**Hand-over after visiting the provincial plant protection station**

The station sprays paddies and terraced plots for small farmers. It wants a hexacopter, a six-rotor battery drone, that carries and sprays 10 kg (10 litres) of liquid. It buys by tender, and other stations will follow: plan for 150 a year. Price weighs as much as performance, so this is a middle-range product.

**Work**
- Hover 0.13 hours with a full tank, leaving a fifth of the charge.
- Empty the tank within one flight, covering a 4 m swath from 2 m above the crop.
- If one rotor stops, the others must still hold the full machine up for an immediate landing.
- Rain, spray mist, dust and hand rinsing are normal.

**Size and handling**
- Ready to fly: at most 2.2 m across.
- Folded, propellers on: at most 1.4 x 1.4 m and 0.7 m high, for a pick-up bed.
- Propellers off: through a 0.85 m store door.
- At most 18 kg dry with batteries.
- Apart from the landing gear, nothing lower than 80 mm, because of stubble.
- Folding must leave no loose parts. An arm whose lock has come loose must not swing shut in flight, or when pulled sideways with 40 N at its motor.

**Must fit**
- The station's battery packs: 44.4 V, 6 Ah, 1.45 kg, 74 x 136 x 68 mm, with XT90 plugs.
- Its DIN 45 canister caps.

The tender asks that the station's own workshop can change an arm or motor without soldering.

We are a small metalworking and assembly shop. We cannot work carbon laminate, and 150 a year won't pay for expensive moulds.

**Design reasoning**

**What the rotors must lift**

1. **Design for 24.5 kg.** I budget 14.5 kg dry plus 10 kg of liquid. Hover takes 24.5 x 9.81 / 6 = 40 N a rotor. If one stops, the opposite one must idle to keep the craft level, and four carry 60 N each. Neighbours turn opposite ways, so those four still balance in torque. I ask for 80 N at full speed.

2. **584 mm propellers on a 1,400 mm circle.** The span is 1,984 mm, with 116 mm between neighbouring discs. Hover power goes roughly with 1/diameter: 508 mm propellers would need 3,200 x 584/508 = 3,680 W and miss the flight time. With the same gap, 656 mm would just fit 2.2 m and save a tenth of the power, but it uses the whole span and lengthens every arm by 72 mm.

3. **Direct-drive outrunners, 170 rpm/V.** Hover is 3,900 rpm at 1.2 N m. At 5,500 rpm thrust is 40 x (5,500/3,900)² = 80 N and torque 2.4 N m. That takes 2.4 x 170/9.55 = 43 A from a 60 A controller, and 5,500/170 = 32 V of the 44.4 V. Two sealed 698-2RS bearings 17 mm apart carry each rotor. Their inner rings are clamped in one stack with the bell, so thrust causes no end play.

4. **Two packs in parallel.** They hold 44.4 x 12 = 533 Wh; four fifths of that at 3,200 W lasts 0.133 h. One pack gives half.

**Getting 2 m through a 0.85 m door**

5. **Each arm folds twice.** With only a root fold, the 556 mm from pin to mount end would strike the ground at 60°, since the pin is 397 mm up. With only an elbow, the elbows would still stand 0.94 m apart. So the elbow swings 150° level, then the root drops 60°. That gives about 0.72 m with propellers off.

6. **The root pin lies 28 mm below the arm's axis, so thrust closes the joint.** Full thrust gives 80 x 0.518 = 41 N m. If the faces bear level with the axis, the pin pulls 1,480 N: 38 MPa in double shear on 5 mm. A knurled M6 screw holds the arm up on the ground. Its collar sits in a keyhole, and four turns free it while it stays in its thread.

7. **The elbow has a screw and a second catch.** At 2 N m, which takes a 3 mm key in the knob and not just fingers, its M6 screw pulls about 1,670 N. Levering on the pin, it presses the lands above and below the cable bore together with about 3,100 N. Full thrust (20 N m) takes some 810 N off the lower land's 1,550 N, so the joint stays shut. If the screw loosens, a spring hasp holds: 40 N at the motor puts 40 x 253/28 = 361 N on it. That is 72 MPa of plain tension beside its screw hole; the strip's bends add to it. Folded, it catches the same pin.

8. **22 x 2 mm arm tubes in 6061.** At the root socket's mouth, 80 N x 465 mm gives 64 MPa, about a quarter of yield. Split sockets pinch the tubes, and a key screw in each socket stops them turning.

**Keeping liquid below and current above**

9. **The body is two 2 mm aluminium plates 34 mm apart.** Carbon would be lighter, but we cannot work it. Another millimetre on both plates would add about 0.4 kg.

10. **Packs on top, tank underneath.** A tank on top would spill over the plugs. The filler leans out in front of the body. The tank is rotomoulded HDPE: it resists the chemicals, and its mould is cheap beside a blow mould. A welded metal tank would need long seams, each a possible leak.

11. **One folding boom with four nozzles.** Nozzles under the motors would take hoses across two folds an arm; the boom has one fold a side. Four 0.6 L/min tips at 3 bar empty 10 litres in 4.2 minutes. The pump gives 5 L/min open and 3.5 bar at most. The boom runs 178 mm up, which leaves the tips at 100 mm.

12. **Four splayed legs of 16 x 1.5 mm 7075 tube.** If two carry the full craft on rough ground, each takes 120 N. Its sideways part, 23 N over 318 mm, gives 32 MPa.

**Wires that must bend with the arms**

13. **Every bore from the body to the motor mount is at least 18 mm,** so a 15.5 x 8.4 mm arm plug passes whole. Loose turns inside the tubes give slack for the folds, and braid covers the leads there. Each pack has a 125 A fuse. Each arm has a 40 A one, soldered to the distribution board beside its outlet; at full throttle it carries 220/6 = 37 A. The flight controller rides on soft dampers.

**How the pieces are made**

- Plates, deck, covers and boom plates: laser-cut sheet, flat, with no bends.
- Hinge halves, motor mounts, clamps and boom blocks: milled 6061. The root joints and boom sockets are hard anodised against wear.
- Spacers, bells, shafts, hangers and lock screws: turned. Shafts are then hardened and ground.
- Tubes: sawn and, where screws cross them, drilled in a jig.
- Tank: moulded closed, openings cut afterwards, fittings spin-welded on.
- Bought: stators, magnet rings, bearings, propellers, electronics, pump, nozzles, hoses and fasteners.

**Assembly and service**

1. Dowel the root blocks to the bottom plate; add spacers, board, fuses and flight controller.
2. Fit legs, tank pillars, sealed side panels and top plate.
3. Hang the tank, then fit boom, skids and hoses.
4. Build the arms with their leads inside, feed each plug through its root block, and pin the arm.
5. Add hatch, battery deck, packs and mast, then the propellers; the pack plugs go in last.

Motors come off at three bullet plugs. For an arm, take off the deck and hatch, unplug it and drive out the root pin. The strainer comes out with the drain plug, once the tank is empty.

**Check against the brief**

| Target | Verdict |
|---|---|
| 10 kg, 10 litres | Met: 10.5 litres to the brim |
| Hover 0.13 h | Missed at the estimated 25.8 kg: 0.123 h; 0.133 h only at 24.5 kg |
| Tank empty in one flight | Met: 4.2 minutes at 3 bar, or about 5 if the pump's flow falls evenly to nothing at 3.5 bar, of a 7.4-minute flight (0.123 h) |
| 4 m swath | To be tested; downwash decides it |
| One rotor stopped | Thrust met: 60 of 80 N. This needs 1.8 N m, above the motor's rating, so land at once. Control is open: the four can't correct yaw apart from tilt, so the flight controller needs a mode that gives up heading and lands turning. None is specified yet; choose one, then test it |
| 2.2 m across | Met: 1,984 mm |
| Folded 1.4 x 1.4 x 0.7 m | Met: about 1.11 x 1.19 x 0.59 m |
| 0.85 m door | Met: about 0.72 m, after 24 propeller screws |
| 18 kg dry | Met on the 14.5 kg budget; to be weighed |
| 80 mm above ground | Met: 100 mm |
| No loose parts | Met for the 6 elbow screws, which are captive; the 8 root and boom screws stay in at the four turns that free them, but come right out after six or seven, a miss until they are captive too |
| Loose arm lock | Root closes under thrust, and a sideways pull has no lever on its pin, but with the rotor stopped or idling a loose root drops by its own weight: a miss until it has a second catch; the hasp's strength at 40 N and its grip under vibration are to be tested |
| Rain and rinsing | To be tested; the motors' bearings are sealed |
| Packs and caps | Met: room for two packs of 74 x 136 x 68 mm, XT90 sockets, and a DIN 45 neck with 45 x 4 mm thread |
| Repair without soldering | Met, but the root pin's holes must be staked again, and a blown arm fuse takes a new distribution board |
| Middle price | Not costed; add up material, machining and bought parts at 150 a year before tendering |

**Weak spots**

- Aluminium may add an estimated 1.3 kg. At 25.8 kg, hover power rises to about 3,460 W and the time falls to 0.123 h, a miss. Weigh the first craft and time its full hover before promising the figure. At that weight the propellers must grow to 635 mm: 3,460 x 584/635 = 3,180 W, or 0.134 h, which the longer arms' own weight may eat up, so time that hover too. With the same gap the span becomes 3 x 635 + 2 x 116 = 2,137 mm, and motors, arms and folds must be worked out again.
- Full throttle draws about 110 A from each pack for seconds. That is 38% above the rating of an 80 A fuse, so both are 125 A. This needs testing: if one blows, the other gets 220 A and the craft falls. The station's XT90 plugs stay: they take 120 A for 10 s, but the packs may share unevenly, so measure the current in each.
- Motors are open, so spray and dust reach the bearings. Plain 698s would let them in; 698-2RS are sealed and of the same size. The spacers and washers beside them are 10 mm across, as 11 mm could rub on the seals; check the clearance on the make that is bought.
- Each boom fold has one lock and no second catch. It needs one too, unless a vibration test shows that the screw stays tight.
- The pack plugs are the only isolator. A label must tell users to pull both before any work. The model shows anti-spark XT90-S plugs; ask the station whether its own are, as plain ones spark.

**Open points, not yet in the model that follows**

- Captive root and boom screws: no release without them. They need a stop that lets them rise the 4 mm that free the fold, but not come out. A wider end under the thread insert would do for the boom, but at the root it would stand 2.5 mm or more into the wire bore, so another form has to be worked out there.
- Larger propellers: they hold up release too, unless the first craft, with a full tank, hovers 0.13 h on four fifths of its charge.
- A second catch at each arm's root: no release without it.
- A flight controller mode for landing with one rotor stopped: no release until it is chosen and tested.
- Small fuses: on the distribution board, the pump's outlet needs a 5 A one and the power module's a 2 A one. No release without them, as the 125 A pack fuses don't protect such thin leads.

design.py (build123d, millimetres) builds the pieces and their assembly, and ends with product, the parts list, where each made piece names the folder of its shop programs. Its other words: bodies: what moves as one, the first standing still; joins: how the copies of a body hold; joints: a tree, each at 0 in the pose drawn; stops: copies that meet at the end of a range; cables: drawn only; order: each copy with the way it comes from, and how far; show: about six seconds of the product at work; slings: cloth or cord fast to two bodies; limbs: a latch, tab or flap that bends as part of its piece; carries: the load of its use; yearly: how many are made in a year; spec: the ratings, loads, sizes and flows of such a product; drives: what moves each axis; tools: tool points with their payload; balances: it walks, flies, swims or balances; tolerances: datums, sizes and fits that matter, by piece. Part 1 of 4:

FILE: design.py
"""Six-rotor crop sprayer of the 10 litre class: plate body, twice-folding arms, hanging tank and folding boom."""
import functools
import math

from build123d import *


# ---------------------------------------------------------------- sizes
INSERT_D, INSERT_L = 7.3, 6  # DIN 8140 wire thread insert M6 x 6 and its tapped hole
PITCH = {3: 0.5, 4: 0.7, 5: 0.8, 6: 1, INSERT_D: 1}  # ISO metric coarse
CLEAR = {3: 3.4, 4: 4.5, 6: 6.5}
LEAD_IN = 0.5
DRILL_POINT = 140
SHEET, THIN_SHEET = 2, 1.5

# Arms
ARMS, ARM_Z = 6, 425
ROOT_R, ELBOW_R, MOTOR_R = 182, 447, 700
TUBE_D, TUBE_WALL, SOCKET_D, SLEEVE_D = 22, 2, 22.1, 26
WIRE_BORE, MOUTH_R = 18, 2  # an arm's XT60 plug passes every bore, and the mouths at the folds are rounded
SLACK_R, INNER_SLACK, OUTER_SLACK = 6.5, (250, 40, 3), (528, 34, 3)  # start, pitch and number of the leads' loose turns
LEAD_D, ARM_SIGNAL_D, BRAID_D, ROOT_BRAID, ELBOW_BRAID = 3.5, 2.5, 8, 48, 60  # 14 AWG; the braid reaches so far into the tubes
KEY_SCREW_AT, KEY_SCREW_SEAT, KEY_RIB_W, KEY_SCREW_HOLE = 8, 14.4, 6.5, 3.1  # a screw in each socket clocks and keeps the tube; its tip ends in the tube's wall, clear of the leads
TUBE_END_GAP = 1  # room behind each tube for its sawn length
PINCH_Z, PINCH_LUG_W, PINCH_LUG_Z, PINCH_SEAT_Y, PINCH_SEAT_D = -16.5, 12, -20.5, 5, 6
PLAIN_LUG, ELBOW_PINCH_LUG = (-PINCH_LUG_W / 2, (5, 13)), (-9.5, (5, 18))  # y of the lug's tapped side, and its screws from the mouth; the elbow's is wider for the hasp
SLIT, SLIT_SAW_D, SLIT_SAW_Z, SLIT_STOP = 1, 32, -25.5, 17
BLEND = 5.5

# Root fold
BODY_GAP = 34
ROOT_L, ROOT_W, ROOT_FLANGE, ROOT_SLEEVE = 40, 36, 12, 41
ROOT_FLANGE_FOOT = -12
ROOT_DROP, ROOT_LUG_R, ROOT_PIN_D, ROOT_FOLD = 28, 7, 5, 60
ROOT_FORK_W, ROOT_FORK_TOP, ROOT_WEB, ROOT_HEEL, ROOT_TOE = 18, -14, 7.5, 11, (3.5, 6.5)
ROOT_LOCK_X, EAR_T, EAR_R, EAR_PLAY = -7, 5, 7.5, 0.05
EAR_Z = BODY_GAP / 2 + EAR_PLAY
ROOT_SCREWS = [(x, y) for x in (-34, -21.5) for y in (-13, 13)]
ROOT_TAP, ROOT_BUSH_L = 7, 10
DOWEL_X, DOWEL_D, DOWEL_L, DOWEL_DEPTH, DOWEL_PLAY = -27, 4, 8, 6.8, 0.03  # a dowel in each plate takes the block's shear
SIDE_PLAY, PIN_PRESS, PIN_PLAY = 0.2, 0.02, 0.03
ROOT_PIN_L, ELBOW_PIN_L = 35, 26  # ISO 8734 dowels, sunk at both ends
RUBBER_GRIP, PLUG_GRIP = 0.5, 0.04
LOCK_D, LOCK_L, KNOB_D, KNOB_H = 6, 12.5, 12, 9
WAIST_D, WAIST_R, WAIST_RAMP, LOCK_THREAD = 4.7, 0.4, 1.2, 8
COLLAR_D, COLLAR_H, EAR_KEYHOLE, PLATE_KEYHOLE = 9, 1.8, 9.5, 9.3  # a lock's collar sits in a keyhole, and its shank passes the slot
KEY_AF, KEY_DEPTH, KEY_PILOT = 3.05, 4, (3.1, 5.5)  # a 3 mm hex key takes the locks to 2 N m
INSERT_SINK, BOOM_INSERT_SINK, WAVE_T = 0.5, 3, 0.5

# Elbow fold
ELBOW_FLANGE, ELBOW_H, ELBOW_SLEEVE = 10, 28, 38
ELBOW_PIVOT, ELBOW_LUG_R, ELBOW_PIN_D, ELBOW_LOCK_Y, ELBOW_FOLD = 23, 5, 4, -20, 150
ELBOW_FORK_W, ELBOW_WEB, ELBOW_FORK_FOOT, ELBOW_NOTCH, ELBOW_STOP_Y = 14, 6, 12, 14, 19.8
ELBOW_SCREW_L, ELBOW_THREAD, CAPTIVE_WEB = 17.5, 7, 2.5  # the screw is wound through a tapped web of the knuckle, and stays there
ELBOW_LAND_Y, ELBOW_RELIEF = -2, 0.4  # the knuckle's ear stands clear, so that the screw levers against the pin and bears on the lands above and below the bore
HASP_X, HASP_Y = 36.5, -5  # pivot under the fork and pin under the knuckle, as far apart folded as straight
HASP_W, HASP_T, HASP_TAIL, HASP_END_R, HASP_BEND_R = 12, 0.8, 6, 5, 4
HASP_LEGS = [(16, -3), (35, 6), (35, -33), (12, 0)]  # each flat from the tail on, and the bend upward after it
HASP_FREE, HASP_LIFT, HASP_SWING = 12, 4, ELBOW_FOLD / 2  # degrees: the middle bend's preload, the lift off the pin, the swing to the folded pin
HASP_HOLE, HASP_SLOT, HASP_PIN_L, HASP_PIN_OUT = 5.7, (4.5, 1), 10, 4
HASP_SCREW_HEAD, HASP_SCREW_SHOULDER, HASP_SCREW_THREAD = (8.5, 2.4), (5.5, 1), (4, 6)  # DIN 923 M4 x 1

# Motor mount
MOUNT_IN, MOUNT_OUT, MOUNT_W, MOUNT_TOP, MOUNT_FOOT, MOUNT_SLEEVE, MOUNT_BEVEL = -52, 38, 46, 15, -13.5, 30, 1
MOUNT_MID, MOUNT_L = (MOUNT_IN + MOUNT_OUT) / 2, MOUNT_OUT - MOUNT_IN
MOUNT_ROOF, MOUNT_POCKET = 4, (84, 41, 14)
COVER_SCREWS, COVER_TAP = [(MOUNT_MID + x, y) for x in (-40.5, 40.5) for y in (-18.5, 18.5)], 7.5
ESC_SIZE, ESC_X, DRAIN_D, DRAIN_X = (58, 28, 11), -3, 3, -40
PHASE_SOCKETS, PHASE_PITCH, BULLET_D, BULLET_L, BULLET_BODY = (10, 21, 6.5), 6.5, 4, 8, (5.5, 10)  # 4 mm bullet connectors
BULLET_WALL, BULLET_SLIT = 0.5, 0.4
WIRE_BUSH_X = MOUNT_MID - MOUNT_POCKET[0] / 2 + 0.6

# Motor: 6215 outrunner on two sealed 698 bearings; heights from the top of the mount
MOTOR_D, RING_BORE, RING_Z, STATOR_D, STATOR_BORE, STACK_Z = 70, 67, (5, 27), 62, 38, (9, 24)
SLOTS, MAGNETS, COIL_PCD, COIL_H = 24, 28, 53, 23
BASE_D, BASE_T, BASE_SHOULDER_D, SPIGOT_D, SPIGOT_L, BASE_BORE = 64, 3, 40, 22, 1.5, 16
BEARING_D, BEARING_W, BEARING_RACE_D, SHAFT_D = 19, 6, 11.5, 8
BEARING_SEAT_D, BONDED_SEAT_D = BEARING_D - 0.01, BEARING_D + 0.02  # with their H7 bands these are 19 J7 below and 19 F7 above
ROTOR_SPACER_L, PRELOAD_SPRING = 11, (18.6, 15.5, 1)  # the inner rings are clamped between spacers; a wave spring lifts the upper outer ring
UPPER_BEARING_Z = BEARING_W + ROTOR_SPACER_L
PRELOAD_Z = UPPER_BEARING_Z - PRELOAD_SPRING[2]
MOTOR_PCD, MOTOR_TAP, AIR_PCD, AIR_D, AIR_HOLES = 30, 8, 51, 10, 6
GLUE_GAP, SHAFT_FOOT, SHAFT_PRESS = 0.05, 1, 0.025
BELL_RIM, BELL_TOP, BELL_TOP_D, SEAT_D, SEAT_Z = 29, 37, 60, 30, 42
BELL_LIP, BELL_BORE, BELL_ROOF, BELL_ROOF_D = 24.5, 64, 2 * UPPER_BEARING_Z, 55
WINDOWS, WINDOW_R, WINDOW_Z, SPOKE_W = 8, 25, 29.5, 5
SHAFT_HEAD_D, SHAFT_HEAD_Z, SHAFT_HEAD_T, SHAFT_FILLET, SHAFT_TIP, SHAFT_TAP, ROTOR_SPACER_D = 12, 39.5, 2, 0.5, 50, 9.5, 10  # spacers and washers keep to the inner rings, clear of the seals
SHAFT_WASHER_BORE, SHAFT_WASHER_T = 5.3, 3  # thick enough to bridge the bearing's bore
PROP_D, PROP_HUB_D, PROP_HUB_T, PROP_PCD, PROP_CAP_D = 584, 32, 10, 20, 28
PROP_ANGLES, PROP_PARKED = (97, 153, 27, 94, 138, 42), 108
BLADE = [  # radius, chord, chord ahead of the pitch axis, pitch angle, thickness
    (13.5, 16, 8, 4, 7.5), (30, 24, 11, 14, 7), (52, 40, 15, 24, 6), (80, 55, 19, 23, 5.5), (115, 56, 20, 18, 5),
    (160, 47, 19, 13, 4), (205, 38, 16, 10, 3.2), (250, 28, 13, 8, 2.4), (278, 21, 9, 7, 1.7), (PROP_D / 2, 11, 2, 7, 1)]

# Body
BODY_FLAT, BODY_CORNER = 156, 165
FLOOR_Z, ROOF_Z = ARM_Z - BODY_GAP / 2, ARM_Z + BODY_GAP / 2
BELLY_Z, BACK_Z = FLOOR_Z - SHEET, ROOF_Z + SHEET
PANEL_R, PANEL_L, TAB_W, TAB_AT, TAB_PLAY = 150, 130, 12, 28, 0.35
SPACER_D, SPACER_TAP, SPACER_R, SPACER_AT = 8, 8, 142, 45
SPACER_SPOTS = [Rot(0, 0, a) * Pos(SPACER_R, s * SPACER_AT) for a, s in ((90, 1), (90, -1), (270, 1), (270, -1), (30, -1), (150, 1), (210, -1), (330, 1))]
SPACER_SPOTS += [Pos(x, y) for x in (-104, 104) for y in (-13, 13)]
GROMMET_HOLE, GROMMET_BORE, LEAD_GROMMET_HOLE, THIN_LEAD_D = 12, 9, 9, 3
PUMP_GROMMET, MAST_GROMMET, AERIAL_GROMMETS = (130, -46), (32, -132), [(130, 46), (-130, 46)]
WEEP_D, WEEP_HOLES = 3, [(x, y) for x in (-95, 95) for y in (-60, 60)]
AERIAL_AT, AERIAL_TURN, AERIAL_D, AERIAL_L, AERIAL_COLLAR, AERIAL_TIES = 110, 45, 7, 95, (21, 14), (190, 290)  # on the rear legs
LAMP_AT, LAMP_HOLE = (0, 138), 9  # the sealed lamp's lead passes with its plug on
BOARD_FLAT, BOARD_T, BOARD_LIFT, BOARD_HOLE = 62, 1.6, 5, 3.2
BOARD_SCREWS = [(x, y) for x in (-28, 28) for y in (-20, 20)]
BOARD_Z = FLOOR_Z + BOARD_LIFT + BOARD_T
DAMPER_D, DAMPER_H, DAMPER_WALL, DAMPER_FLANGE, DAMPER_INSERT = 14, 10, 0.8, (7, 1), (4.8, 3.5)  # the controller rides at 21 Hz, the rotors turn at 51 to 92
TRAY_EAR, CONTROLLER_SIZE = 10, (46, 73, 16)
TRAY_Z = BOARD_Z + DAMPER_H
OUTLET_R, SMALL_OUTLET_ANGLES, TERMINAL_H = 54, (270, 330), 7
SIGNAL_PLUG, SIGNAL_PLUG_L = (7, 5), 7
TERMINAL_W, TERMINAL_PINS, TERMINAL_PITCH, TERMINAL_PIN, TERMINAL_PIN_HOLE = 10, 4, 2.54, (1.5, 3.5), 1.45
PLUS_AT, MINUS_AT = [(43, 25), (-43, 25)], [(8, 52), (-8, 52)]  # a pair for each pack
TERMINAL_Z = BOARD_Z + TERMINAL_H
FUSE_BLADE, FUSE_BODY, FUSE_PITCH, FUSE_HOLE = (12, 41, 0.8), (12, 16, 8), 30, 5.3  # MIDI fuse link, ISO 8820-5 type SF 30
FUSE_TURN, POST_D, POST_TAP = 30, 12.7, 5.3
ARM_FUSE, ARM_FUSE_R = (10, 3, 3), 38  # on the board, just inside each arm's outlet
FUSE_FRAMES = [Pos(x, y) * Rot(0, 0, -math.copysign(FUSE_TURN, x)) for x, y in PLUS_AT]
POST_AT = [tuple((frame * Pos(0, FUSE_PITCH)).position)[:2] for frame in FUSE_FRAMES]
XT60, XT30 = (16, 15.5, 8.4), (13, 10, 5.2)  # AMASS XT60PW and XT30PW housings
XT60_PIN_R, XT60_PITCH, XT60_PIN_HOLE = OUTLET_R - XT60[0] / 2 + 1, 7.2, 2.7
XT30_PIN_R, XT30_PITCH, XT30_PIN_HOLE = OUTLET_R - XT30[0] / 2 + 1, 5, 1.9
XT60_PLUG_L, XT30_PLUG_L, LUG_T, LUG_L, LUG_BARREL_D, LUG_TURNS, MAIN_LEAD_D = 12, 9, 2, 18, 7, (-25, 5, 0, -20), 6  # 8 AWG
POWER_MODULE_AT, POWER_MODULE_SIZE, RECEIVER_AT, RECEIVER_SIZE = (0, -118), (53, 30, 14), (0, 114), (30, 22, 10)

# Packs
PACK_SIZE, PACK_X, PACK_Y, PAD_T, PAD_HOLE = (74, 136, 68), 48, -35, 5, 8
DECK_SIZE, DECK_Y, DECK_LIFT = (172, 196), -22, 5
DECK_SCREW_X, DECK_ROWS = 72, (-109, -22, 66)
DECK_SCREWS = [(s * DECK_SCREW_X, y) for s in (-1, 1) for y in DECK_ROWS] + [(-40, DECK_ROWS[0]), (40, DECK_ROWS[0]), (0, DECK_ROWS[2])]
HATCH_SIZE, HATCH_R, HATCH_COVER_SIZE, HATCH_HOLE = (128, 156), 8, (160, 192), 7.3  # under the deck
HATCH_FOAM, HATCH_GAP = 2, 1.3  # the gasket, free and squeezed
DECK_SPACER_D, DECK_SPIGOT_D, CLINCH_NUT = 10, 7, (6.3, 1.5, 4.2, 0.9)
DECK_Z = BACK_Z + DECK_LIFT
PACK_Z = DECK_Z + SHEET + PAD_T
STRAP_W, STRAP_T, CROSS_STRAP_Y = 20, 1, 6
XT90, XT90_SCREWS, XT90_AT, XT90_MOUTH, XT90_PLUG_L = (22, 11), 32, [(-22, 106), (52, 106)], 22, 20

# Mast
MAST_AT, MAST_D, MAST_L, MAST_GRIP = (0, -138), 5, 92, 15
FOOT_D, FOOT_T, FOOT_POST_D, FOOT_H, FOOT_TAP = 24, 3, 14, 52, 9.5
ANTENNA_SEAT_D, ANTENNA_SEAT_T, ANTENNA_NECK_D, ANTENNA_SEAT_H, ANTENNA_GRIP = 26, 2, 10, 12, 8
ANTENNA_D, ANTENNA_H = 50, 12
ANTENNA_Z = BACK_Z + FOOT_H - MAST_GRIP + MAST_L - ANTENNA_GRIP + ANTENNA_SEAT_H

# Landing gear; heights along a leg count from the skid's axis
LEG_D, LEG_WALL, LEG_BORE, LEG_Y, LEG_SPLAY, LEG_FOOT, LEG_L = 16, 1.5, 16.1, 100, 11, 12, 350
SKID_X, SKID_FRONT, SKID_L, SLEEVE_FOAM_D, SLEEVE_FOAM_L, SLEEVE_FOAM_Y = 231, -280, 450, 35, 130, (-262, -44)
SKID_Z = SLEEVE_FOAM_D / 2
TEE_D, TEE_FLATS, TEE_SPOT_D, TEE_FOOT, TEE_TOP, TEE_BOLT = 25, 24, 10, -12.5, 42, 29
LEG_BLOCK, LEG_BLOCK_Z, LEG_BOLTS = (22, 20, 48), 318, (328, 353)
ARCH_H, ARCH_LIMB_W, ARCH_OUT_R, ARCH_IN_R = 32, 26, 38, 16
ARCH_SPACERS = [(s * x, z) for s in (1, -1) for x, z in ((137, -8), (122, -18))]
ARCH_BLOCK, ARCH_BLOCK_X, ARCH_SCREW_AT, ARCH_BOLT_AT = (40, 20, 12), 64, 14, 5.5

# Tank: rows of height, half width, front and rear
TANK_ROWS = [(370, 143, -148, 212), (270, 131, -142, 206), (245, 110, -106, 150), (234, 50, -100, -60)]  # 10.5 litres to the brim
TANK_ARM_R = 198  # the rear corners clear the folded arms
TANK_RIBS, TANK_RIB_R, TANK_RIB_DEPTH, TANK_RIB_FROM = (-40, 40, 125), 16, 5, 32  # grooves stiffen the top, and leave the air a way along its middle
NOSE_SIDE = [(-178, -1), (-172, -84), (-132, -114), (-100, -114), (-100, -1)]  # front and depth below the top
NOSE_PLAN = [(54, -178), (86, -125), (86, -100)]  # half width and front
TANK_TOP, TANK_SUMP, TANK_WALL, TANK_R = TANK_ROWS[0][0], TANK_ROWS[-1][0], 3, 14
NECK_TOP, NECK_LEAN, NECK_D, NECK_H, NECK_BORE, NECK_THREAD, NECK_PITCH = (0, -182, 385), 20, 45, 16, 34, 14, 4  # DIN 45 canister neck
SPOUT_L, SPOUT_HOLE = 59, 38
CAP_D, CAP_H, CAP_TOP_T, CAP_RIM, CAP_PIP, GASKET_T = 56, 19, 2.5, 3, (7, 0.8), 1.6
HANGERS = [(s * x, y) for s in (-1, 1) for x, y in ((50, -127), (116, -80), (116, 80))]  # each close to a wall
G14, G14_PITCH = 13.16, 1.337  # G1/4 pipe thread, ISO 228
BOSS_D, BOSS_H, BOSS_HOLE = 24, 9, 10
HANGER_D, HANGER_STUD_D, HANGER_STUD, HANGER_TAP, HANGER_RELIEF = 12, 5, 8, 9.5, (3.8, 2)
HANGER_L = BELLY_Z - TANK_TOP - BOSS_H
PILLAR_SPIGOT_D, PILLAR_SPIGOT_L, PILLAR_HOLE = 6.2, 1.5, 6.5
OUTLET_AT, OUTLET_HOLE, OUTLET_H, OUTLET_TEE_Z = (23, -80), 16, 10, 203
OUTLET_STUD, OUTLET_BORE, BARREL_D, BARREL_BORE, BARREL_MOUTH, BARREL_L = 9, 8, 18, 12.5, -16, 58  # the strainer's barrel runs rearward from the drain plug
STRAINER_D, STRAINER_L, STRAINER_SPIGOT, STRAINER_STUB, SCREEN_END = 10, 48, (7.9, 8), (6, 5), 1.5
DRAIN_PLUG_D, DRAIN_PLUG_PITCH, DRAIN_PLUG_L, DRAIN_PLUG_H = 14, 1.5, 9, 7  # its thread is M14 x 1.5
DRAIN_GASKET_T, DRAIN_GASKET_GAP = 1.5, 1.2  # free and squeezed
OUTLET_GASKET_D, OUTLET_GASKET_BORE, OUTLET_GASKET_T = 18, 13.2, 1.5  # a flat gasket on the tee's collar seals the parallel G1/4 thread
OUTLET_GASKET_GAP, OUTLET_COLLAR_H = 1.2, 2
OUTLET_RISE = TANK_SUMP - OUTLET_H - OUTLET_GASKET_GAP - OUTLET_TEE_Z

# Boom
BOOM_D, BOOM_WALL, BOOM_BORE, BOOM_Z = 14, 1, 14.1, 178
CLAMP_W, CLAMP_WALL, CLAMP_SEAT, CLAMP_SEAT_W, CLAMP_LUG, CLAMP_LUG_T, CLAMP_SCREW, CLAMP_BLEND = 16, 3, 8, 14, 11.5, 10, 7.5, 3.5
BOOM_BLOCK_X, BOOM_BLOCK_W, BOOM_BLOCK_H, CENTRE_TUBE_L = 150, 30, 20, 370
BOOM_Y = -LEG_Y + LEG_D / 2 + CLAMP_SEAT + BOOM_BLOCK_W / 2
LEG_CLAMP_X = SKID_X - (BOOM_Z - SKID_Z) * math.tan(math.radians(LEG_SPLAY))
BOOM_PIVOT, BOOM_LOCK_AT, BOOM_PLATE_END, BOOM_SOCKET_W, BOOM_SOCKET_L, BOOM_GRIP = 237, 22, 267, 20, 53, 25
BOOM_TAIL_R, BOOM_HEEL_Y, BUSH_D, BUSH_BORE, BUSH_PLAY, SOCKET_PLAY = 9.5, -7, 6, 4.1, 0.06, 0.2
BOOM_BLOCK_END = BOOM_PIVOT - BOOM_SOCKET_W / 2
BOOM_TUBE_BOLT, BOOM_BOLT_ROW, CLAMP_BOLT_SINK_D, CLAMP_BOLT_SINK = 165, 11, 8, 7
BOOM_BOLTS = [(x, s * BOOM_BOLT_ROW) for x in (BOOM_TUBE_BOLT, 180, 214) for s in (-1, 1)]
BOOM_TUBE_X, BOOM_TUBE_L = BOOM_PIVOT + BOOM_SOCKET_L - BOOM_GRIP, 360
COUPLER_D, COUPLER_L = 17, 50
BOOM_FOLD, BOOM_NOSE_Y, BOOM_PLATE_HEEL = 85, 12, 10  # the folded boom lies clear of the folded arms
NOZZLE_X, NOZZLE_D, HOSE_DROP, NOZZLE_PORT, NOZZLE_CAP_Z, NOZZLE_TIP_Z = (405, 972), 14, 22, 32, -57, -78
PORT_NUT, VALVE_CAP_D, VALVE_CAP_RIBS = (14, 8), 18, 6
NOZZLE_THREAD, NOZZLE_PITCH = 8, 1.5  # M14 x 1.5
SCREEN_FLANGE, SCREEN_D, SCREEN_L, SCREEN_ROOM = (12, 1), 6.5, 14, (10, 17)
PUMP_AT, PUMP_PLATE_X, PUMP_PLATE_W, PUMP_CLAMP_AT = (-106, -60, 140), -79, 50, 13
PUMP_D, PUMP_MOTOR_L, PUMP_HEAD_W, PUMP_HEAD_L, PUMP_TAP = 42, 58, 44, 42, 10
PUMP_SCREWS = [(x, z) for x in (-15, 15) for z in (-10, 10)]
PUMP_SEAMS, PUMP_SEAM, PUMP_RIB, PUMP_RIB_PITCH, PUMP_BOLT_AT, PUMP_BOLT_HEAD = (-16, -34), 0.8, (2, 1), 9, 16.5, (5, 2)
PUMP_INLET_X, PUMP_OUTLET_X, PUMP_PORT = -31, -11, 38
SWITCH_NIPPLE_D, SWITCH_NIPPLE_L = 6, 6  # the pressure switch comes screwed into the head
METER_X, LINE_Y, LINE_TEE_X, LINE_TEE_TILT = 94, -42, 140, 37
METER_PORT, METER_H, METER_FLOOR, LINE_TEE_PORT, LINE_TEE_BRANCH, OUTLET_PORT = 22, 28, 3, 18, 20, 64
HOSE, SUCTION_HOSE, SUCTION_Y, HOSE_GRIP, COLLET_RING, COLLET_NECK = (8, 5), (12, 8), 32, 12, 1.5, 1.5
PUMP_LEAD_D, SIGNAL_LEAD_D, TIE_W, TIE_T, BOOM_TIES, LEG_TIES, BOOM_LEAD_DIP = 4, 2, 2.5, 1, (10, 60), (225, 290), 37

UP = (Align.CENTER, Align.CENTER, Align.MIN)
DOWN = (Align.CENTER, Align.CENTER, Align.MAX)
ALONG_X = (Align.MIN, Align.CENTER, Align.CENTER)
X, Y, Z = Vector(1, 0, 0), Vector(0, 1, 0), Vector(0, 0, 1)


# ---------------------------------------------------------------- features that many pieces share
def facing(point, normal):
    return Location(Plane(point, z_dir=normal))


def polar(radius, angle):
    return radius * math.cos(math.radians(angle)), radius * math.sin(math.radians(angle))


def square_on(circle_d):
    return [polar(circle_d / 2, 45 + 90 * k) for k in range(4)]


def nearest(shapes, *points):
    return [min(shapes, key=lambda s: (s.center() - Vector(p)).length) for p in points]


def bore(d, depth, lead_in=0.0):
    """A flat-bottomed hole below each current location."""
    Cylinder(d / 2, depth, align=DOWN, mode=Mode.SUBTRACT)
    if lead_in:
        Cone(d / 2, d / 2 + lead_in, lead_in, align=DOWN, mode=Mode.SUBTRACT)


def drilled(d, depth):
    """A blind hole that ends in the drill's point."""
    bore(d, depth)
    with Locations((0, 0, -depth)):
        Cone(0, d / 2, d / 2 / math.tan(math.radians(DRILL_POINT / 2)), align=DOWN, mode=Mode.SUBTRACT)


def tap_drill_depth(d, depth):
    return depth + 2 * PITCH[d]


def tapped(d, depth):
    drilled(d - PITCH[d], tap_drill_depth(d, depth))
    bore(d, depth)


def half_section(*points):
    """The outline of a round piece as (radius, height) points."""
    with BuildSketch(Plane.XZ) as outline:
        with BuildLine():
            Polyline(*points, close=True)
        make_face()
    return outline.sketch


def outline(*points):
    with BuildLine():
        edges = Polyline(*points, close=True).edges()
    face = Face(Wire(edges))
    add(face if face.normal_at().Z > 0 else -face)


def sleeve_section(x, lug_y):
    """A tube socket with a flat rib for the key screw, and its pinch lug underneath."""
    r, half, rib = SLEEVE_D / 2, PINCH_LUG_W / 2, Vector(KEY_SCREW_SEAT, KEY_RIB_W / 2)
    run_out = math.degrees(math.atan2(rib.Y, rib.X) + math.acos(r / rib.length))
    with BuildSketch(Plane.YZ.offset(x)) as section:
        Circle(r)
        outline(polar(r, -run_out), (rib.X, -rib.Y), (rib.X, rib.Y), polar(r, run_out))
        outline((lug_y, 0), (lug_y, PINCH_LUG_Z), (half, PINCH_LUG_Z), (half, 0))
        fillet(nearest(section.vertices(), (lug_y, -r), (half, -r)), BLEND)
        fillet(section.vertices().group_by(Axis.Y)[0], 1.5)
    return section.sketch


def slit_section(root, mouth):
    way = math.copysign(1, mouth - root)
    start, end = root + way * SLIT_STOP, mouth + way * SLIT_SAW_D
    with BuildSketch(Plane.XZ) as section:
        with Locations(((start + end) / 2, SLIT_SAW_Z)):
            SlotCenterToCenter(abs(end - start), SLIT_SAW_D)
    return section.sketch


def pinch_spots(root, mouth, lug):
    return [facing((mouth - math.copysign(at, mouth - root), PINCH_SEAT_Y, PINCH_Z), Y) for at in lug[1]]


def key_spot(root, mouth):
    return facing((root + math.copysign(KEY_SCREW_AT, mouth - root), KEY_SCREW_SEAT, 0), Y)


def wire_bore(way, depth):
    """The leads' way in from a mating face at x = 0, with a rounded mouth."""
    r = WIRE_BORE / 2
    with BuildSketch(Plane((0, 0, 0), Y, Z * -way), mode=Mode.PRIVATE) as section:
        outline((0, -1), (r + 2 * MOUTH_R, -1), (r + 2 * MOUTH_R, 0), (r, 0), (r, depth), (0, depth))
        fillet(nearest(section.vertices(), (r, 0)), MOUTH_R)
        Rectangle(r + MOUTH_R, depth, align=(Align.MIN, Align.MIN), mode=Mode.INTERSECT)
    revolve(section.sketch, Axis.X, mode=Mode.SUBTRACT)


def pinch_socket(root, mouth, lug=PLAIN_LUG):
    """A slit socket for the arm tube along x, drawn shut by two M3 screws; the tip of a third, in a hole of the tube, clocks and keeps it."""
    extrude(sleeve_section(root, lug[0]), mouth - root, dir=X)
    with Locations(facing((mouth, 0, 0), X * (mouth - root))):
        bore(SOCKET_D, abs(mouth - root), LEAD_IN)
    extrude(slit_section(root, mouth), SLIT / 2, both=True, mode=Mode.SUBTRACT)
    with Locations(*pinch_spots(root, mouth, lug)):
        Cylinder(PINCH_SEAT_D / 2, SLEEVE_D / 2, align=UP, mode=Mode.SUBTRACT)
        bore(CLEAR[3], PINCH_SEAT_Y)
        bore(3, PINCH_LUG_W)
        bore(3 - PITCH[3], PINCH_SEAT_Y - lug[0])
    with Locations(key_spot(root, mouth)):
        bore(3, KEY_SCREW_SEAT)


def stock_tube(d, wall, length, holes=()):
    """Tube along z from 0, with M3 cross holes given as (height, direction)."""
    with BuildPart() as tube:
        with BuildSketch():
            Circle(d / 2)
            Circle(d / 2 - wall, mode=Mode.SUBTRACT)
        extrude(amount=length)
        for z, way in holes:
            with Locations(facing(way * d + Z * z, way)):
                bore(CLEAR[3], 2 * d)
    return tube.part


# ---------------------------------------------------------------- body
def body_outline():
    with BuildSketch() as plan:
        RegularPolygon(BODY_FLAT, ARMS, major_radius=False)
        RegularPolygon(BODY_CORNER, ARMS, major_radius=False, rotation=30, mode=Mode.INTERSECT)
        fillet(plan.vertices(), 6)
        with PolarLocations(ROOT_R, ARMS), Locations(*ROOT_SCREWS):
            Circle(CLEAR[3] / 2, mode=Mode.SUBTRACT)
        with PolarLocations(ROOT_R + DOWEL_X, ARMS):
            Circle((DOWEL_D + DOWEL_PLAY) / 2, mode=Mode.SUBTRACT)
        with PolarLocations(PANEL_R, ARMS, 30), Locations((0, -TAB_AT), (0, TAB_AT)):
            Rectangle(SHEET + TAB_PLAY, TAB_W + TAB_PLAY, mode=Mode.SUBTRACT)
        with Locations(*SPACER_SPOTS):
            Circle(CLEAR[3] / 2, mode=Mode.SUBTRACT)
    return plan.sketch


def make_bottom_plate():
    with BuildPart() as plate:
        extrude(body_outline(), SHEET)
        with Locations(*ARCH_SCREW_SPOTS, *POST_AT):
            Hole(CLEAR[4] / 2)
        with Locations(*HANGERS):
            Hole(PILLAR_HOLE / 2)
        with Locations(*BOARD_SCREWS):
            Hole(CLEAR[3] / 2)
        with Locations(PUMP_GROMMET):
            Hole(GROMMET_HOLE / 2)
        with Locations(*AERIAL_GROMMETS):
            Hole(LEAD_GROMMET_HOLE / 2)
        with Locations(*WEEP_HOLES):
            Hole(WEEP_D / 2)
        with Locations(LAMP_AT):
            Hole(LAMP_HOLE / 2)
    return plate.part


def make_top_plate():
    with BuildPart() as plate:
        extrude(body_outline(), SHEET)
        with Locations(*DECK_SCREWS):
            Hole(CLINCH_NUT[2] / 2)
        with Locations(*HANGERS):
            Hole(CLEAR[4] / 2)
        with Locations(MAST_AT):
            Hole(4 / 2)
        with Locations(MAST_GROMMET):
            Hole(LEAD_GROMMET_HOLE / 2)
        with BuildSketch():
            with Locations((0, DECK_Y)):
                RectangleRounded(*HATCH_SIZE, HATCH_R)
            with Locations(*XT90_AT):  # windows for XT90E panel sockets
                RectangleRounded(XT90[0] + 0.5, XT90[1] + 0.5, 1)
                with GridLocations(XT90_SCREWS, 0, 2, 1):
                    Circle(CLEAR[3] / 2)
        extrude(amount=SHEET, mode=Mode.SUBTRACT)
    return plate.part


def hatch_plan():
    with BuildSketch() as plan:
        RectangleRounded(*HATCH_COVER_SIZE, 6)
        with Locations(*[(x, y - DECK_Y) for x, y in DECK_SCREWS]):
            Circle(HATCH_HOLE / 2, mode=Mode.SUBTRACT)
    return plan.sketch


def make_hatch_cover():
    with BuildPart() as cover:
        extrude(hatch_plan(), THIN_SHEET)
    return cover.part


def make_hatch_gasket():
    with BuildPart() as gasket:
        with BuildSketch():
            add(hatch_plan())
            RectangleRounded(*HATCH_SIZE, HATCH_R, mode=Mode.SUBTRACT)
        extrude(amount=HATCH_FOAM)
    return gasket.part


def make_deck_spacer():
    """Stands on the top plate and carries the deck; its shoulder holds the hatch cover down on the gasket."""
    with BuildPart() as spacer:
        inner, spigot, outer, shoulder = CLEAR[3] / 2, DECK_SPIGOT_D / 2, DECK_SPACER_D / 2, HATCH_GAP + THIN_SHEET
        revolve(half_section((inner, 0), (spigot - 0.3, 0), (spigot, 0.3), (spigot, shoulder), (outer, shoulder), (outer, DECK_LIFT), (inner, DECK_LIFT)), Axis.Z)
    return spacer.part


def make_side_panel():
    with BuildPart() as panel:
        with BuildSketch():
            RectangleRounded(PANEL_L, BODY_GAP - 0.3, 1)
            with GridLocations(2 * TAB_AT, 0, 2, 1):
                RectangleRounded(TAB_W, BODY_GAP + 2 * SHEET - 0.4, 0.8)
        extrude(amount=SHEET)
    return panel.part


def tapped_spacer(length):
    with BuildPart() as spacer:
        Cylinder(SPACER_D / 2, length, align=UP)
        chamfer(spacer.edges().filter_by(GeomType.CIRCLE), 0.3)
        with Locations(facing((0, 0, 0), -Z), Pos(0, 0, length)):
            tapped(3, SPACER_TAP)
    return spacer.part


def make_body_spacer():
    return tapped_spacer(BODY_GAP)


def make_hanger_pillar():
    """Stands in the bottom plate, and leads a tank screw down from the top plate."""
    with BuildPart() as pillar:
        inner, outer, spigot = CLEAR[4] / 2, SPACER_D / 2, PILLAR_SPIGOT_D / 2
        revolve(half_section((inner, -PILLAR_SPIGOT_L), (spigot - 0.3, -PILLAR_SPIGOT_L), (spigot, 0.3 - PILLAR_SPIGOT_L), (spigot, 0), (outer, 0),
                             (outer, BODY_GAP - 0.3), (outer - 0.3, BODY_GAP), (inner, BODY_GAP)), Axis.Z)
    return pillar.part


def make_battery_deck():
    with BuildPart() as deck:
        with BuildSketch():
            RectangleRounded(*DECK_SIZE, 6)
            with Locations((0, PACK_Y - DECK_Y)), GridLocations(2 * PACK_X, PACK_SIZE[1] + STRAP_T, 2, 2):
                SlotOverall(STRAP_W + 4, 3, mode=Mode.SUBTRACT)
            with Locations(*[(x, y - DECK_Y) for x, y in DECK_SCREWS]):
                Circle(CLEAR[3] / 2, mode=Mode.SUBTRACT)
        extrude(amount=SHEET)
    return deck.part


def make_battery_pad():
    with BuildPart() as pad:
        with BuildSketch():
            RectangleRounded(PACK_SIZE[0] - 4, PACK_SIZE[1] - 6, 5)
            with Locations((0, DECK_ROWS[1] - PACK_Y)), GridLocations(2 * (DECK_SCREW_X - PACK_X), 0, 2, 1):  # for a deck screw's head
                Circle(PAD_HOLE / 2, mode=Mode.SUBTRACT)
        extrude(amount=PAD_T)
    return pad.part


def make_controller_tray():
    """No larger than the controller and four ears, so that it sways clear of the board's parts."""
    with BuildPart() as tray:
        with BuildSketch():
            RectangleRounded(*CONTROLLER_SIZE[:2], 4)
            with GridLocations(0, 2 * BOARD_SCREWS[-1][1], 1, 2):
                SlotCenterToCenter(2 * BOARD_SCREWS[-1][0], TRAY_EAR)
            with Locations(*BOARD_SCREWS):
                Circle(CLEAR[3] / 2, mode=Mode.SUBTRACT)
        extrude(amount=THIN_SHEET)
    return tray.part


def make_distribution_board():
    with BuildPart() as board:
        with BuildSketch():
            RegularPolygon(BOARD_FLAT, 2 * ARMS, major_radius=False, rotation=15)
            with Locations(*BOARD_SCREWS):
                Circle(BOARD_HOLE / 2, mode=Mode.SUBTRACT)
            with PolarLocations(XT60_PIN_R, ARMS), GridLocations(0, XT60_PITCH, 1, 2):
                Circle(XT60_PIN_HOLE / 2, mode=Mode.SUBTRACT)
            with Locations(*[Rot(0, 0, a) * Pos(XT30_PIN_R, 0) for a in SMALL_OUTLET_ANGLES]), GridLocations(0, XT30_PITCH, 1, 2):
                Circle(XT30_PIN_HOLE / 2, mode=Mode.SUBTRACT)
            with Locations(*PLUS_AT, *MINUS_AT), GridLocations(TERMINAL_PITCH, TERMINAL_PITCH, TERMINAL_PINS, TERMINAL_PINS):
                Circle(TERMINAL_PIN_HOLE / 2, mode=Mode.SUBTRACT)
        extrude(amount=BOARD_T)
    return board.part


def make_mast_foot():
    with BuildPart() as foot:
        revolve(half_section((0, 0), (FOOT_D / 2, 0), (FOOT_D / 2, FOOT_T), (FOOT_POST_D / 2 + 2, FOOT_T), (FOOT_POST_D / 2, FOOT_T + 2),
                             (FOOT_POST_D / 2, FOOT_H - 2), (FOOT_POST_D / 2 - 2, FOOT_H), (0, FOOT_H)), Axis.Z)
        with Locations((0, 0, FOOT_H)):
            drilled(MAST_D + 2 * GLUE_GAP, MAST_GRIP)
        with Locations(facing((0, 0, 0), -Z)):
            tapped(4, FOOT_TAP)
    return foot.part


def make_mast():
    with BuildPart() as mast:
        Cylinder(MAST_D / 2, MAST_L, align=UP)
    return mast.part


def make_antenna_seat():
    with BuildPart() as seat:
        under = ANTENNA_SEAT_H - ANTENNA_SEAT_T
        revolve(half_section((0, 0), (ANTENNA_NECK_D / 2 - 0.5, 0), (ANTENNA_NECK_D / 2, 0.5), (ANTENNA_NECK_D / 2, under - 2), (ANTENNA_NECK_D / 2 + 2, under),
                             (ANTENNA_SEAT_D / 2, under), (ANTENNA_SEAT_D / 2, ANTENNA_SEAT_H), (0, ANTENNA_SEAT_H)), Axis.Z)
        with Locations(facing((0, 0, 0), -Z)):
            drilled(MAST_D + 2 * GLUE_GAP, ANTENNA_GRIP)
    return seat.part


# ---------------------------------------------------------------- arm: x outward, origin on the tube's axis
def make_root_block():
    with BuildPart() as block:
        top, foot = BODY_GAP / 2, -ROOT_DROP - ROOT_LUG_R
        with BuildSketch(Plane.XZ) as side:
            outline((-ROOT_L, -top), (-ROOT_HEEL, -top), (-ROOT_HEEL, foot), (0, foot), (0, top), (-ROOT_L, top))
            with Locations((0, -ROOT_DROP)):
                Circle(ROOT_LUG_R)
            fillet(nearest(side.vertices(), (-ROOT_HEEL, -top), (0, ROOT_LUG_R - ROOT_DROP)), BLEND)
            fillet(nearest(side.vertices(), (-ROOT_HEEL, foot)), 1)
        extrude(amount=ROOT_W / 2, both=True)
        with BuildSketch(Plane.YZ.offset(-ROOT_WEB)):
            with Locations((0, ROOT_FORK_TOP)):
                RectangleRounded(ROOT_FORK_W, 30, 3, align=(Align.CENTER, Align.MAX))
        extrude(amount=20, mode=Mode.SUBTRACT)
        wire_bore(-1, ROOT_L)
        with Locations(facing((0, ROOT_W / 2, -ROOT_DROP), Y)):
            bore(ROOT_PIN_D - PIN_PRESS, ROOT_W, 0.3)
        with Locations((ROOT_LOCK_X, 0, top)):
            bore(INSERT_D, top)
        with Locations(*[facing((DOWEL_X, 0, s * top), Z * s) for s in (1, -1)]):
            drilled(DOWEL_D - PIN_PRESS, DOWEL_DEPTH)
        with Locations(*[facing((x, y, s * top), Z * s) for x, y in ROOT_SCREWS for s in (1, -1)]):
            tapped(3, ROOT_TAP)
    return block.part


def make_root_socket():
    with BuildPart() as socket:
        lip, knuckle_w = EAR_Z, ROOT_FORK_W - SIDE_PLAY
        ball, toe = [Vector(-ROOT_WEB, -z).rotate(Axis.Z, ROOT_FOLD) for z in ROOT_TOE]  # a flat that lies on the fork's web when the arm is folded
        shoulder = polar(ROOT_LUG_R, math.degrees(math.atan2(ball.Y, ball.X) - math.acos(ROOT_LUG_R / ball.length)))
        with BuildSketch(Plane.YZ) as face:
            outline((-ROOT_W / 2, lip + EAR_T), (-ROOT_W / 2, ROOT_FLANGE_FOOT), (ROOT_W / 2, ROOT_FLANGE_FOOT), (ROOT_W / 2, lip + EAR_T))
            Rectangle(knuckle_w, ROOT_DROP - ROOT_LUG_R, align=(Align.CENTER, Align.MAX))
            fillet(nearest(face.vertices(), *[(s * y, z) for s in (1, -1) for y, z in ((ROOT_W / 2, lip + EAR_T), (knuckle_w / 2, ROOT_FLANGE_FOOT))]), BLEND)
            fillet(nearest(face.vertices(), (ROOT_W / 2, ROOT_FLANGE_FOOT), (-ROOT_W / 2, ROOT_FLANGE_FOOT)), 3)
        extrude(amount=ROOT_FLANGE)
        with BuildSketch(Plane(Z * -ROOT_DROP, X, -Y)) as side:
            Circle(ROOT_LUG_R)
            outline((0, ROOT_DROP), (0, 0), shoulder, (ball.X, ball.Y), (toe.X, toe.Y), (ROOT_FLANGE, -1), (ROOT_FLANGE, ROOT_DROP))
            fillet(nearest(side.vertices(), (0, ROOT_LUG_R)), BLEND)
        extrude(amount=knuckle_w / 2, both=True)
        with BuildSketch(Plane.XY.offset(lip)):
            Rectangle(-ROOT_LOCK_X, 2 * EAR_R, align=(Align.MAX, Align.CENTER))
            with Locations((ROOT_LOCK_X, 0)):
                Circle(EAR_R)
                Circle(EAR_KEYHOLE / 2, mode=Mode.SUBTRACT)
                Rectangle(EAR_R, CLEAR[LOCK_D], align=(Align.MAX, Align.CENTER), mode=Mode.SUBTRACT)
        extrude(amount=EAR_T)
        pinch_socket(ROOT_FLANGE, ROOT_FLANGE + ROOT_SLEEVE)
        wire_bore(1, ROOT_FLANGE)
        with Locations(facing((0, knuckle_w / 2, -ROOT_DROP), Y)):
            bore(ROOT_PIN_D + PIN_PLAY, knuckle_w, 0.3)
    return socket.part


def elbow_face():
    """The mating face of an elbow half, with its lock ear."""
    lean = math.degrees(math.asin((ELBOW_H / 2 - EAR_R) / -ELBOW_LOCK_Y))
    (y0, z0), (y1, z1) = polar(ELBOW_H / 2, 90 + lean), polar(EAR_R, 90 + lean)
    with BuildSketch(Plane.YZ) as face:
        Circle(ELBOW_H / 2)
        Rectangle(ELBOW_PIVOT, ELBOW_H, align=(Align.MIN, Align.CENTER))
        outline((y0, z0), (ELBOW_LOCK_Y + y1, z1), (ELBOW_LOCK_Y + y1, -z1), (y0, -z0))
        with Locations((ELBOW_LOCK_Y, 0)):
            Circle(EAR_R)
    return face.sketch


def elbow_lug(way):
    """way: -1 for the fork; 1 for the knuckle, whose horn lies flat on the fork's web when the arm is folded."""
    back, top = way * ELBOW_FLANGE, ELBOW_PIVOT + ELBOW_LUG_R
    tip = Vector(-ELBOW_FLANGE, ELBOW_STOP_Y - ELBOW_PIVOT).rotate(Axis.Z, -ELBOW_FOLD) + Y * ELBOW_PIVOT
    valley = (tip.X + (tip.Y - top) / math.tan(math.radians(ELBOW_FOLD)), top)
    with BuildSketch() as plan:
        outline((0, 0), (back, 0), (back, top), *[(tip.X, tip.Y), valley] * (way > 0), (0, top))
        with Locations((0, ELBOW_PIVOT)):
            Circle(ELBOW_LUG_R)
        fillet(nearest(plan.vertices(), (0, ELBOW_PIVOT - ELBOW_LUG_R), *[valley] * (way > 0)), BLEND)
        fillet(nearest(plan.vertices(), (back, top)), 3)
    return plan.sketch


def elbow_half(way):
    extrude(elbow_face(), way * ELBOW_FLANGE, dir=X)
    extrude(elbow_lug(way), ELBOW_H / 2, both=True)
    pinch_socket(way * ELBOW_FLANGE, way * (ELBOW_FLANGE + ELBOW_SLEEVE), ELBOW_PINCH_LUG)
    wire_bore(way, ELBOW_FLANGE)


def hasp_spot(way):
    """Under the pinch lug: the hasp's pivot on the fork, its pin on the knuckle."""
    return facing((way * HASP_X, HASP_Y, PINCH_LUG_Z), -Z)


def make_elbow_fork():
    with BuildPart() as fork:
        elbow_half(-1)
        with BuildSketch(Plane.YZ.offset(-ELBOW_WEB)):
            with Locations((ELBOW_FORK_FOOT, 0)):
                RectangleRounded(30, ELBOW_FORK_W, 3, align=(Align.MIN, Align.CENTER))
        extrude(amount=20, mode=Mode.SUBTRACT)
        with Locations((0, ELBOW_STOP_Y, 0)):  # the top of the web ends the fold
            Box(30, 20, ELBOW_FORK_W, align=(Align.CENTER, Align.MIN, Align.CENTER), mode=Mode.SUBTRACT)
        with Locations((0, ELBOW_PIVOT, ELBOW_H / 2)):
            bore(ELBOW_PIN_D - PIN_PRESS, ELBOW_H, 0.3)
        with Locations(facing((0, ELBOW_LOCK_Y, 0), X)):
            bore(INSERT_D, ELBOW_FLANGE)
        with Locations(hasp_spot(-1)):
            bore(HASP_SCREW_THREAD[0], -PINCH_LUG_Z)
    return fork.part


def make_elbow_knuckle():
    with BuildPart() as knuckle:
        elbow_half(1)
        half = (ELBOW_FORK_W - SIDE_PLAY) / 2
        with Locations((0, ELBOW_NOTCH, half + 10), (0, ELBOW_NOTCH, -half - 10)):
            Box(30, 20, 20, align=(Align.CENTER, Align.MIN, Align.CENTER), mode=Mode.SUBTRACT)
        with Locations((0, ELBOW_PIVOT, half)):
            bore(ELBOW_PIN_D + PIN_PLAY, 2 * half, 0.3)
        with Locations((0, ELBOW_LAND_Y, 0)):
            Box(ELBOW_RELIEF, 30, ELBOW_H, align=(Align.MIN, Align.MAX, Align.CENTER), mode=Mode.SUBTRACT)
        with Locations(hasp_spot(1)):
            drilled(DOWEL_D - PIN_PRESS, DOWEL_DEPTH)
        with Locations(facing((0, ELBOW_LOCK_Y, 0), -X)):
            bore(CLEAR[LOCK_D], ELBOW_FLANGE - CAPTIVE_WEB)
            bore(LOCK_D, ELBOW_FLANGE)
    return knuckle.part


def knob_screw(length, thread_l, collar_h=0):
    """A knurled knob with a hexagon socket, and a waist with a rounded root above the thread."""
    with BuildPart() as screw:
        r, waist, knob, end = LOCK_D / 2, WAIST_D / 2, KNOB_D / 2, thread_l - length
        collar = [(COLLAR_D / 2 - LEAD_IN, -collar_h), (COLLAR_D / 2, LEAD_IN - collar_h), (COLLAR_D / 2, 0)] if collar_h else []
        with BuildSketch(Plane.XZ) as section:
            outline((0, -length), (r - 0.6, -length), (r, 0.6 - length), (r, end - WAIST_RAMP), (waist, end), (waist, -collar_h), *collar,
                    (knob, 0), (knob, KNOB_H - 1), (knob - 1, KNOB_H), (0, KNOB_H))
            fillet(nearest(section.vertices(), (waist, -collar_h)), WAIST_R)
        revolve(axis=Axis.Z)
        with Locations((0, 0, KNOB_H)):
            drilled(*KEY_PILOT)
        with BuildSketch(Plane.XY.offset(KNOB_H)):
            RegularPolygon(KEY_AF / 2, 6, major_radius=False)
        extrude(amount=-KEY_DEPTH, mode=Mode.SUBTRACT)
    return screw.part


def make_lock_screw():
    return knob_screw(LOCK_L, LOCK_THREAD + WAIST_RAMP, COLLAR_H)


def make_elbow_screw():
    return knob_screw(ELBOW_SCREW_L, ELBOW_THREAD + WAIST_RAMP)


def hasp_line():
    """The middle of the leaf's thickness, seen from the side."""
    start, heading = Vector(-HASP_TAIL, -HASP_T / 2), 0
    with BuildLine() as middle:
        for length, bend in HASP_LEGS:
            leg = PolarLine(start, length, heading)
            if bend:
                start, heading = JernArc(leg @ 1, leg % 1, HASP_BEND_R + HASP_T / 2, bend) @ 1, heading + bend
    return middle.wire()


def make_elbow_hasp():
    """A spring leaf that snaps over the knuckle's pin and ties the elbow, straight or folded; a finger pulls it off by its tab. Origin on its pivot."""
    middle = hasp_line()
    with BuildPart() as hasp:
        with BuildSketch(Plane.XZ):
            trace(middle, HASP_T)
        extrude(amount=HASP_W / 2, both=True)
        corners = [(end.X, s * HASP_W / 2, end.Y) for end in (middle @ 0, middle @ 1) for s in (1, -1)]
        fillet(nearest(hasp.edges(), *corners), HASP_END_R)
        with BuildSketch():
            Circle(HASP_HOLE / 2)
            with Locations((2 * HASP_X - HASP_SLOT[1] / 2, 0)):
                SlotCenterToCenter(HASP_SLOT[1], HASP_SLOT[0])
        extrude(amount=-HASP_W, mode=Mode.SUBTRACT)
    return hasp.part


def key_holes(length):
    at = KEY_SCREW_AT - TUBE_END_GAP
    return [facing((0, TUBE_D / 2, z), Y) for z in (at, length - at)]


def arm_tube(span):
    """span: between the floors of its two sockets."""
    length = span - 2 * TUBE_END_GAP
    with BuildPart() as tube:
        add(stock_tube(TUBE_D, TUBE_WALL, length))
        with Locations(facing((0, 0, 0), -Z), Pos(0, 0, length)):
            bore(TUBE_D - 2 * TUBE_WALL, LEAD_IN, LEAD_IN)
        with Locations(*key_holes(length)):
            bore(KEY_SCREW_HOLE, TUBE_D / 2)
    return tube.part

def make_inner_tube():
    return arm_tube(ELBOW_R - ELBOW_FLANGE - ROOT_R - ROOT_FLANGE)


def make_outer_tube():
    return arm_tube(MOTOR_R + MOUNT_IN - ELBOW_R - ELBOW_FLANGE)


def mount_plan(z):
    with BuildSketch(Plane.XY.offset(z)) as plan:
        with Locations((MOUNT_MID, 0)):
            RectangleRounded(MOUNT_L, MOUNT_W, 2)
    return plan.sketch


def make_motor_mount():
    with BuildPart() as mount:
        extrude(mount_plan(MOUNT_FOOT), MOUNT_TOP - MOUNT_FOOT)
        chamfer(mount.edges().group_by(Axis.Z)[-1], MOUNT_BEVEL)
        pinch_socket(MOUNT_IN, MOUNT_IN - MOUNT_SLEEVE)
        with BuildSketch(Plane.XY.offset(MOUNT_FOOT)):
            with Locations((MOUNT_MID, 0)):
                RectangleRounded(*MOUNT_POCKET)
        extrude(amount=MOUNT_TOP - MOUNT_ROOF - MOUNT_FOOT, mode=Mode.SUBTRACT)
        with Locations(facing((MOUNT_IN, 0, 0), -X)):
            bore(WIRE_BORE, 10)
        with Locations((0, 0, MOUNT_TOP)):
            bore(SPIGOT_D, MOUNT_ROOF, LEAD_IN)
            with Locations(*square_on(MOTOR_PCD)):
                bore(CLEAR[4], MOUNT_ROOF)
            with Locations((-AIR_PCD / 2, 0)):  # for the phase leads
                bore(AIR_D, MOUNT_ROOF)
        with Locations(*[facing((x, y, MOUNT_FOOT), -Z) for x, y in COVER_SCREWS]):
            tapped(3, COVER_TAP)
    return mount.part


def make_mount_cover():
    with BuildPart() as cover:
        extrude(mount_plan(0), THIN_SHEET)
        with Locations(*COVER_SCREWS):
            Hole(CLEAR[3] / 2)
        with Locations((DRAIN_X, 0)):
            Hole(DRAIN_D / 2)
    return cover.part


# ---------------------------------------------------------------- motor
def make_motor_base():
    with BuildPart() as base:
        seat, spigot, top = (STATOR_BORE - GLUE_GAP) / 2, (SPIGOT_D - GLUE_GAP) / 2, STACK_Z[1]
        revolve(half_section((BASE_BORE / 2, -SPIGOT_L), (spigot - 0.3, -SPIGOT_L), (spigot, 0.3 - SPIGOT_L), (spigot, 0), (BASE_D / 2, 0), (BASE_D / 2, BASE_T),
                             (BASE_SHOULDER_D / 2, BASE_T), (BASE_SHOULDER_D / 2, STACK_Z[0]), (seat, STACK_Z[0]), (seat, top - LEAD_IN), (seat - LEAD_IN, top),
                             (BASE_BORE / 2, top)), Axis.Z)
        with Locations((0, 0, top)):
            bore(BONDED_SEAT_D, top - PRELOAD_Z, 0.3)
        with Locations(facing((0, 0, -SPIGOT_L), -Z)):
            bore(BEARING_SEAT_D, BEARING_W + SPIGOT_L, 0.3)
        with Locations(*[facing((x, y, 0), -Z) for x, y in square_on(MOTOR_PCD)]):
            tapped(4, MOTOR_TAP)
        with PolarLocations(AIR_PCD / 2, AIR_HOLES):
            Hole(AIR_D / 2)
    return base.part


def bell_window():
    half = 180 / WINDOWS
    apex, reach = SPOKE_W / 2 / math.sin(math.radians(half)), MOTOR_D / 2 + 8
    near, far = [(x - apex) * math.tan(math.radians(half)) for x in (WINDOW_R, reach)]
    with BuildSketch() as window:
        outline((WINDOW_R, -near), (reach, -far), (reach, far), (WINDOW_R, near))
        fillet(window.vertices().group_by(Axis.X)[0], 3.5)
    return window.sketch


def make_motor_bell():
    """With its magnet ring glued on, it is balanced to G6.3 by spots of epoxy under the roof."""
    with BuildPart() as bell:
        lip = (RING_BORE - GLUE_GAP) / 2
        revolve(half_section((0, BELL_ROOF), (BELL_ROOF_D / 2, BELL_ROOF), (BELL_BORE / 2, RING_Z[1]), (BELL_BORE / 2, BELL_LIP), (lip - 0.3, BELL_LIP), (lip, BELL_LIP + 0.3),
                             (lip, RING_Z[1]), (MOTOR_D / 2, RING_Z[1]), (MOTOR_D / 2, BELL_RIM), (BELL_TOP_D / 2, BELL_TOP), (SEAT_D / 2, BELL_TOP),
                             (SEAT_D / 2, SEAT_Z), (0, SEAT_Z)), Axis.Z)
        with Locations((0, 0, SEAT_Z)):
            bore(SHAFT_HEAD_D + 0.5, SEAT_Z - SHAFT_HEAD_Z)
            with Locations(*square_on(PROP_PCD)):
                bore(3, SEAT_Z - BELL_ROOF)
        with Locations((0, 0, SHAFT_HEAD_Z)):
            bore(SHAFT_D - SHAFT_PRESS, SHAFT_HEAD_Z - BELL_ROOF, SHAFT_FILLET)
        window = bell_window()
        with BuildSketch(Plane.XY.offset(WINDOW_Z)):
            with PolarLocations(0, WINDOWS):
                add(window)
        extrude(amount=BELL_TOP - WINDOW_Z, mode=Mode.SUBTRACT)
    return bell.part


def make_motor_shaft():
    with BuildPart() as shaft:
        r, pilot, head = SHAFT_D / 2, (SHAFT_D - GLUE_GAP) / 2, SHAFT_HEAD_Z + SHAFT_HEAD_T
        with BuildSketch(Plane.XZ) as section:
            outline((0, SHAFT_FOOT), (r - 0.3, SHAFT_FOOT), (r, SHAFT_FOOT + 0.3), (r, SHAFT_HEAD_Z), (SHAFT_HEAD_D / 2, SHAFT_HEAD_Z), (SHAFT_HEAD_D / 2, head),
                    (pilot, head), (pilot, SHAFT_TIP - LEAD_IN), (pilot - LEAD_IN, SHAFT_TIP), (0, SHAFT_TIP))
            fillet(nearest(section.vertices(), (r, SHAFT_HEAD_Z), (pilot, head)), SHAFT_FILLET)
        revolve(axis=Axis.Z)
        with Locations(facing((0, 0, SHAFT_FOOT), -Z)):
            tapped(5, SHAFT_TAP)
    return shaft.part


def make_rotor_spacer():
    return stock_tube(ROTOR_SPACER_D, (ROTOR_SPACER_D - SHAFT_D - 0.1) / 2, ROTOR_SPACER_L)


def make_shaft_washer():
    return stock_tube(ROTOR_SPACER_D, (ROTOR_SPACER_D - SHAFT_WASHER_BORE) / 2, SHAFT_WASHER_T)


def make_propeller_cap():
    with BuildPart() as cap:
        Cylinder(PROP_CAP_D / 2, SHEET, align=UP)
        with Locations(*square_on(PROP_PCD)):
            Hole(CLEAR[3] / 2)
        Hole(SHAFT_D / 2)
    return cap.part


def make_stator():
    with BuildPart() as stator:
        with BuildSketch(Plane.XY.offset(STACK_Z[0])):
            Circle(STATOR_D / 2)
            Circle(STATOR_BORE / 2, mode=Mode.SUBTRACT)
            with PolarLocations(STATOR_D / 2, SLOTS, 180 / SLOTS):
                Rectangle(16, 1, mode=Mode.SUBTRACT)
        extrude(amount=STACK_Z[1] - STACK_Z[0])
        with PolarLocations(COIL_PCD / 2, SLOTS), Locations((0, 0, sum(STACK_Z) / 2)):  # the coils
            Box(6, 4.6, COIL_H)
    return stator.part


def make_magnet_ring():
    with BuildPart() as ring:
        with BuildSketch(Plane.XY.offset(RING_Z[0])):
            Circle(MOTOR_D / 2)
            Circle(RING_BORE / 2, mode=Mode.SUBTRACT)
        extrude(amount=RING_Z[1] - RING_Z[0])
        with PolarLocations(STATOR_D / 2 + 0.5, MAGNETS), Locations((0, 0, sum(STACK_Z) / 2)):
            Box(2.4, 5.6, STACK_Z[1] - STACK_Z[0], align=ALONG_X)
    return ring.part


def blade_section(radius, chord, ahead, angle, thick, hand):
    def point(t, side):
        half = 5 * thick * (0.2969 * t ** 0.5 - 0.126 * t - 0.3516 * t ** 2 + 0.2843 * t ** 3 - 0.1015 * t ** 4) + 0.15 * t
        p = Vector(radius, ahead - t * chord, side * half + 0.14 * chord * t * (1 - t) * (radius > PROP_HUB_D / 2)).rotate(Axis.X, angle)
        return Vector(p.X, hand * p.Y, p.Z + PROP_HUB_T / 2)
    steps = (1, 0.8, 0.55, 0.3, 0.12, 0.03)
    points = [point(t, 1) for t in steps] + [point(0, 0)] + [point(t, -1) for t in reversed(steps)]
    return Face(Wire([Edge.make_spline(points, parameters=list(range(len(points)))), Edge.make_line(points[-1], points[0])]))


def make_propeller(hand):
    """23 x 8.8 inch; hand 1 lifts when it turns anticlockwise."""
    with BuildPart() as propeller:
        blade = loft([blade_section(*row, hand) for row in BLADE], mode=Mode.PRIVATE)
        Cylinder(PROP_HUB_D / 2, PROP_HUB_T, align=UP)
        with PolarLocations(0, 2):
            add(blade)
        with Locations((0, 0, PROP_HUB_T)):
            bore(SHAFT_D, PROP_HUB_T)
            with Locations(*square_on(PROP_PCD)):
                bore(3.2, PROP_HUB_T)
    return propeller.part


# ---------------------------------------------------------------- landing gear
def on_leg(across, along):
    """A point (x, z) of the right leg, from the middle of the plate's underside."""
    p = Vector(across, along).rotate(Axis.Z, LEG_SPLAY)
    return SKID_X + p.X, SKID_Z + p.Y - BELLY_Z


def leg_edge_at(across, z):
    x0, z0 = on_leg(across, 0)
    return x0 - (z - z0) * math.tan(math.radians(LEG_SPLAY)), z
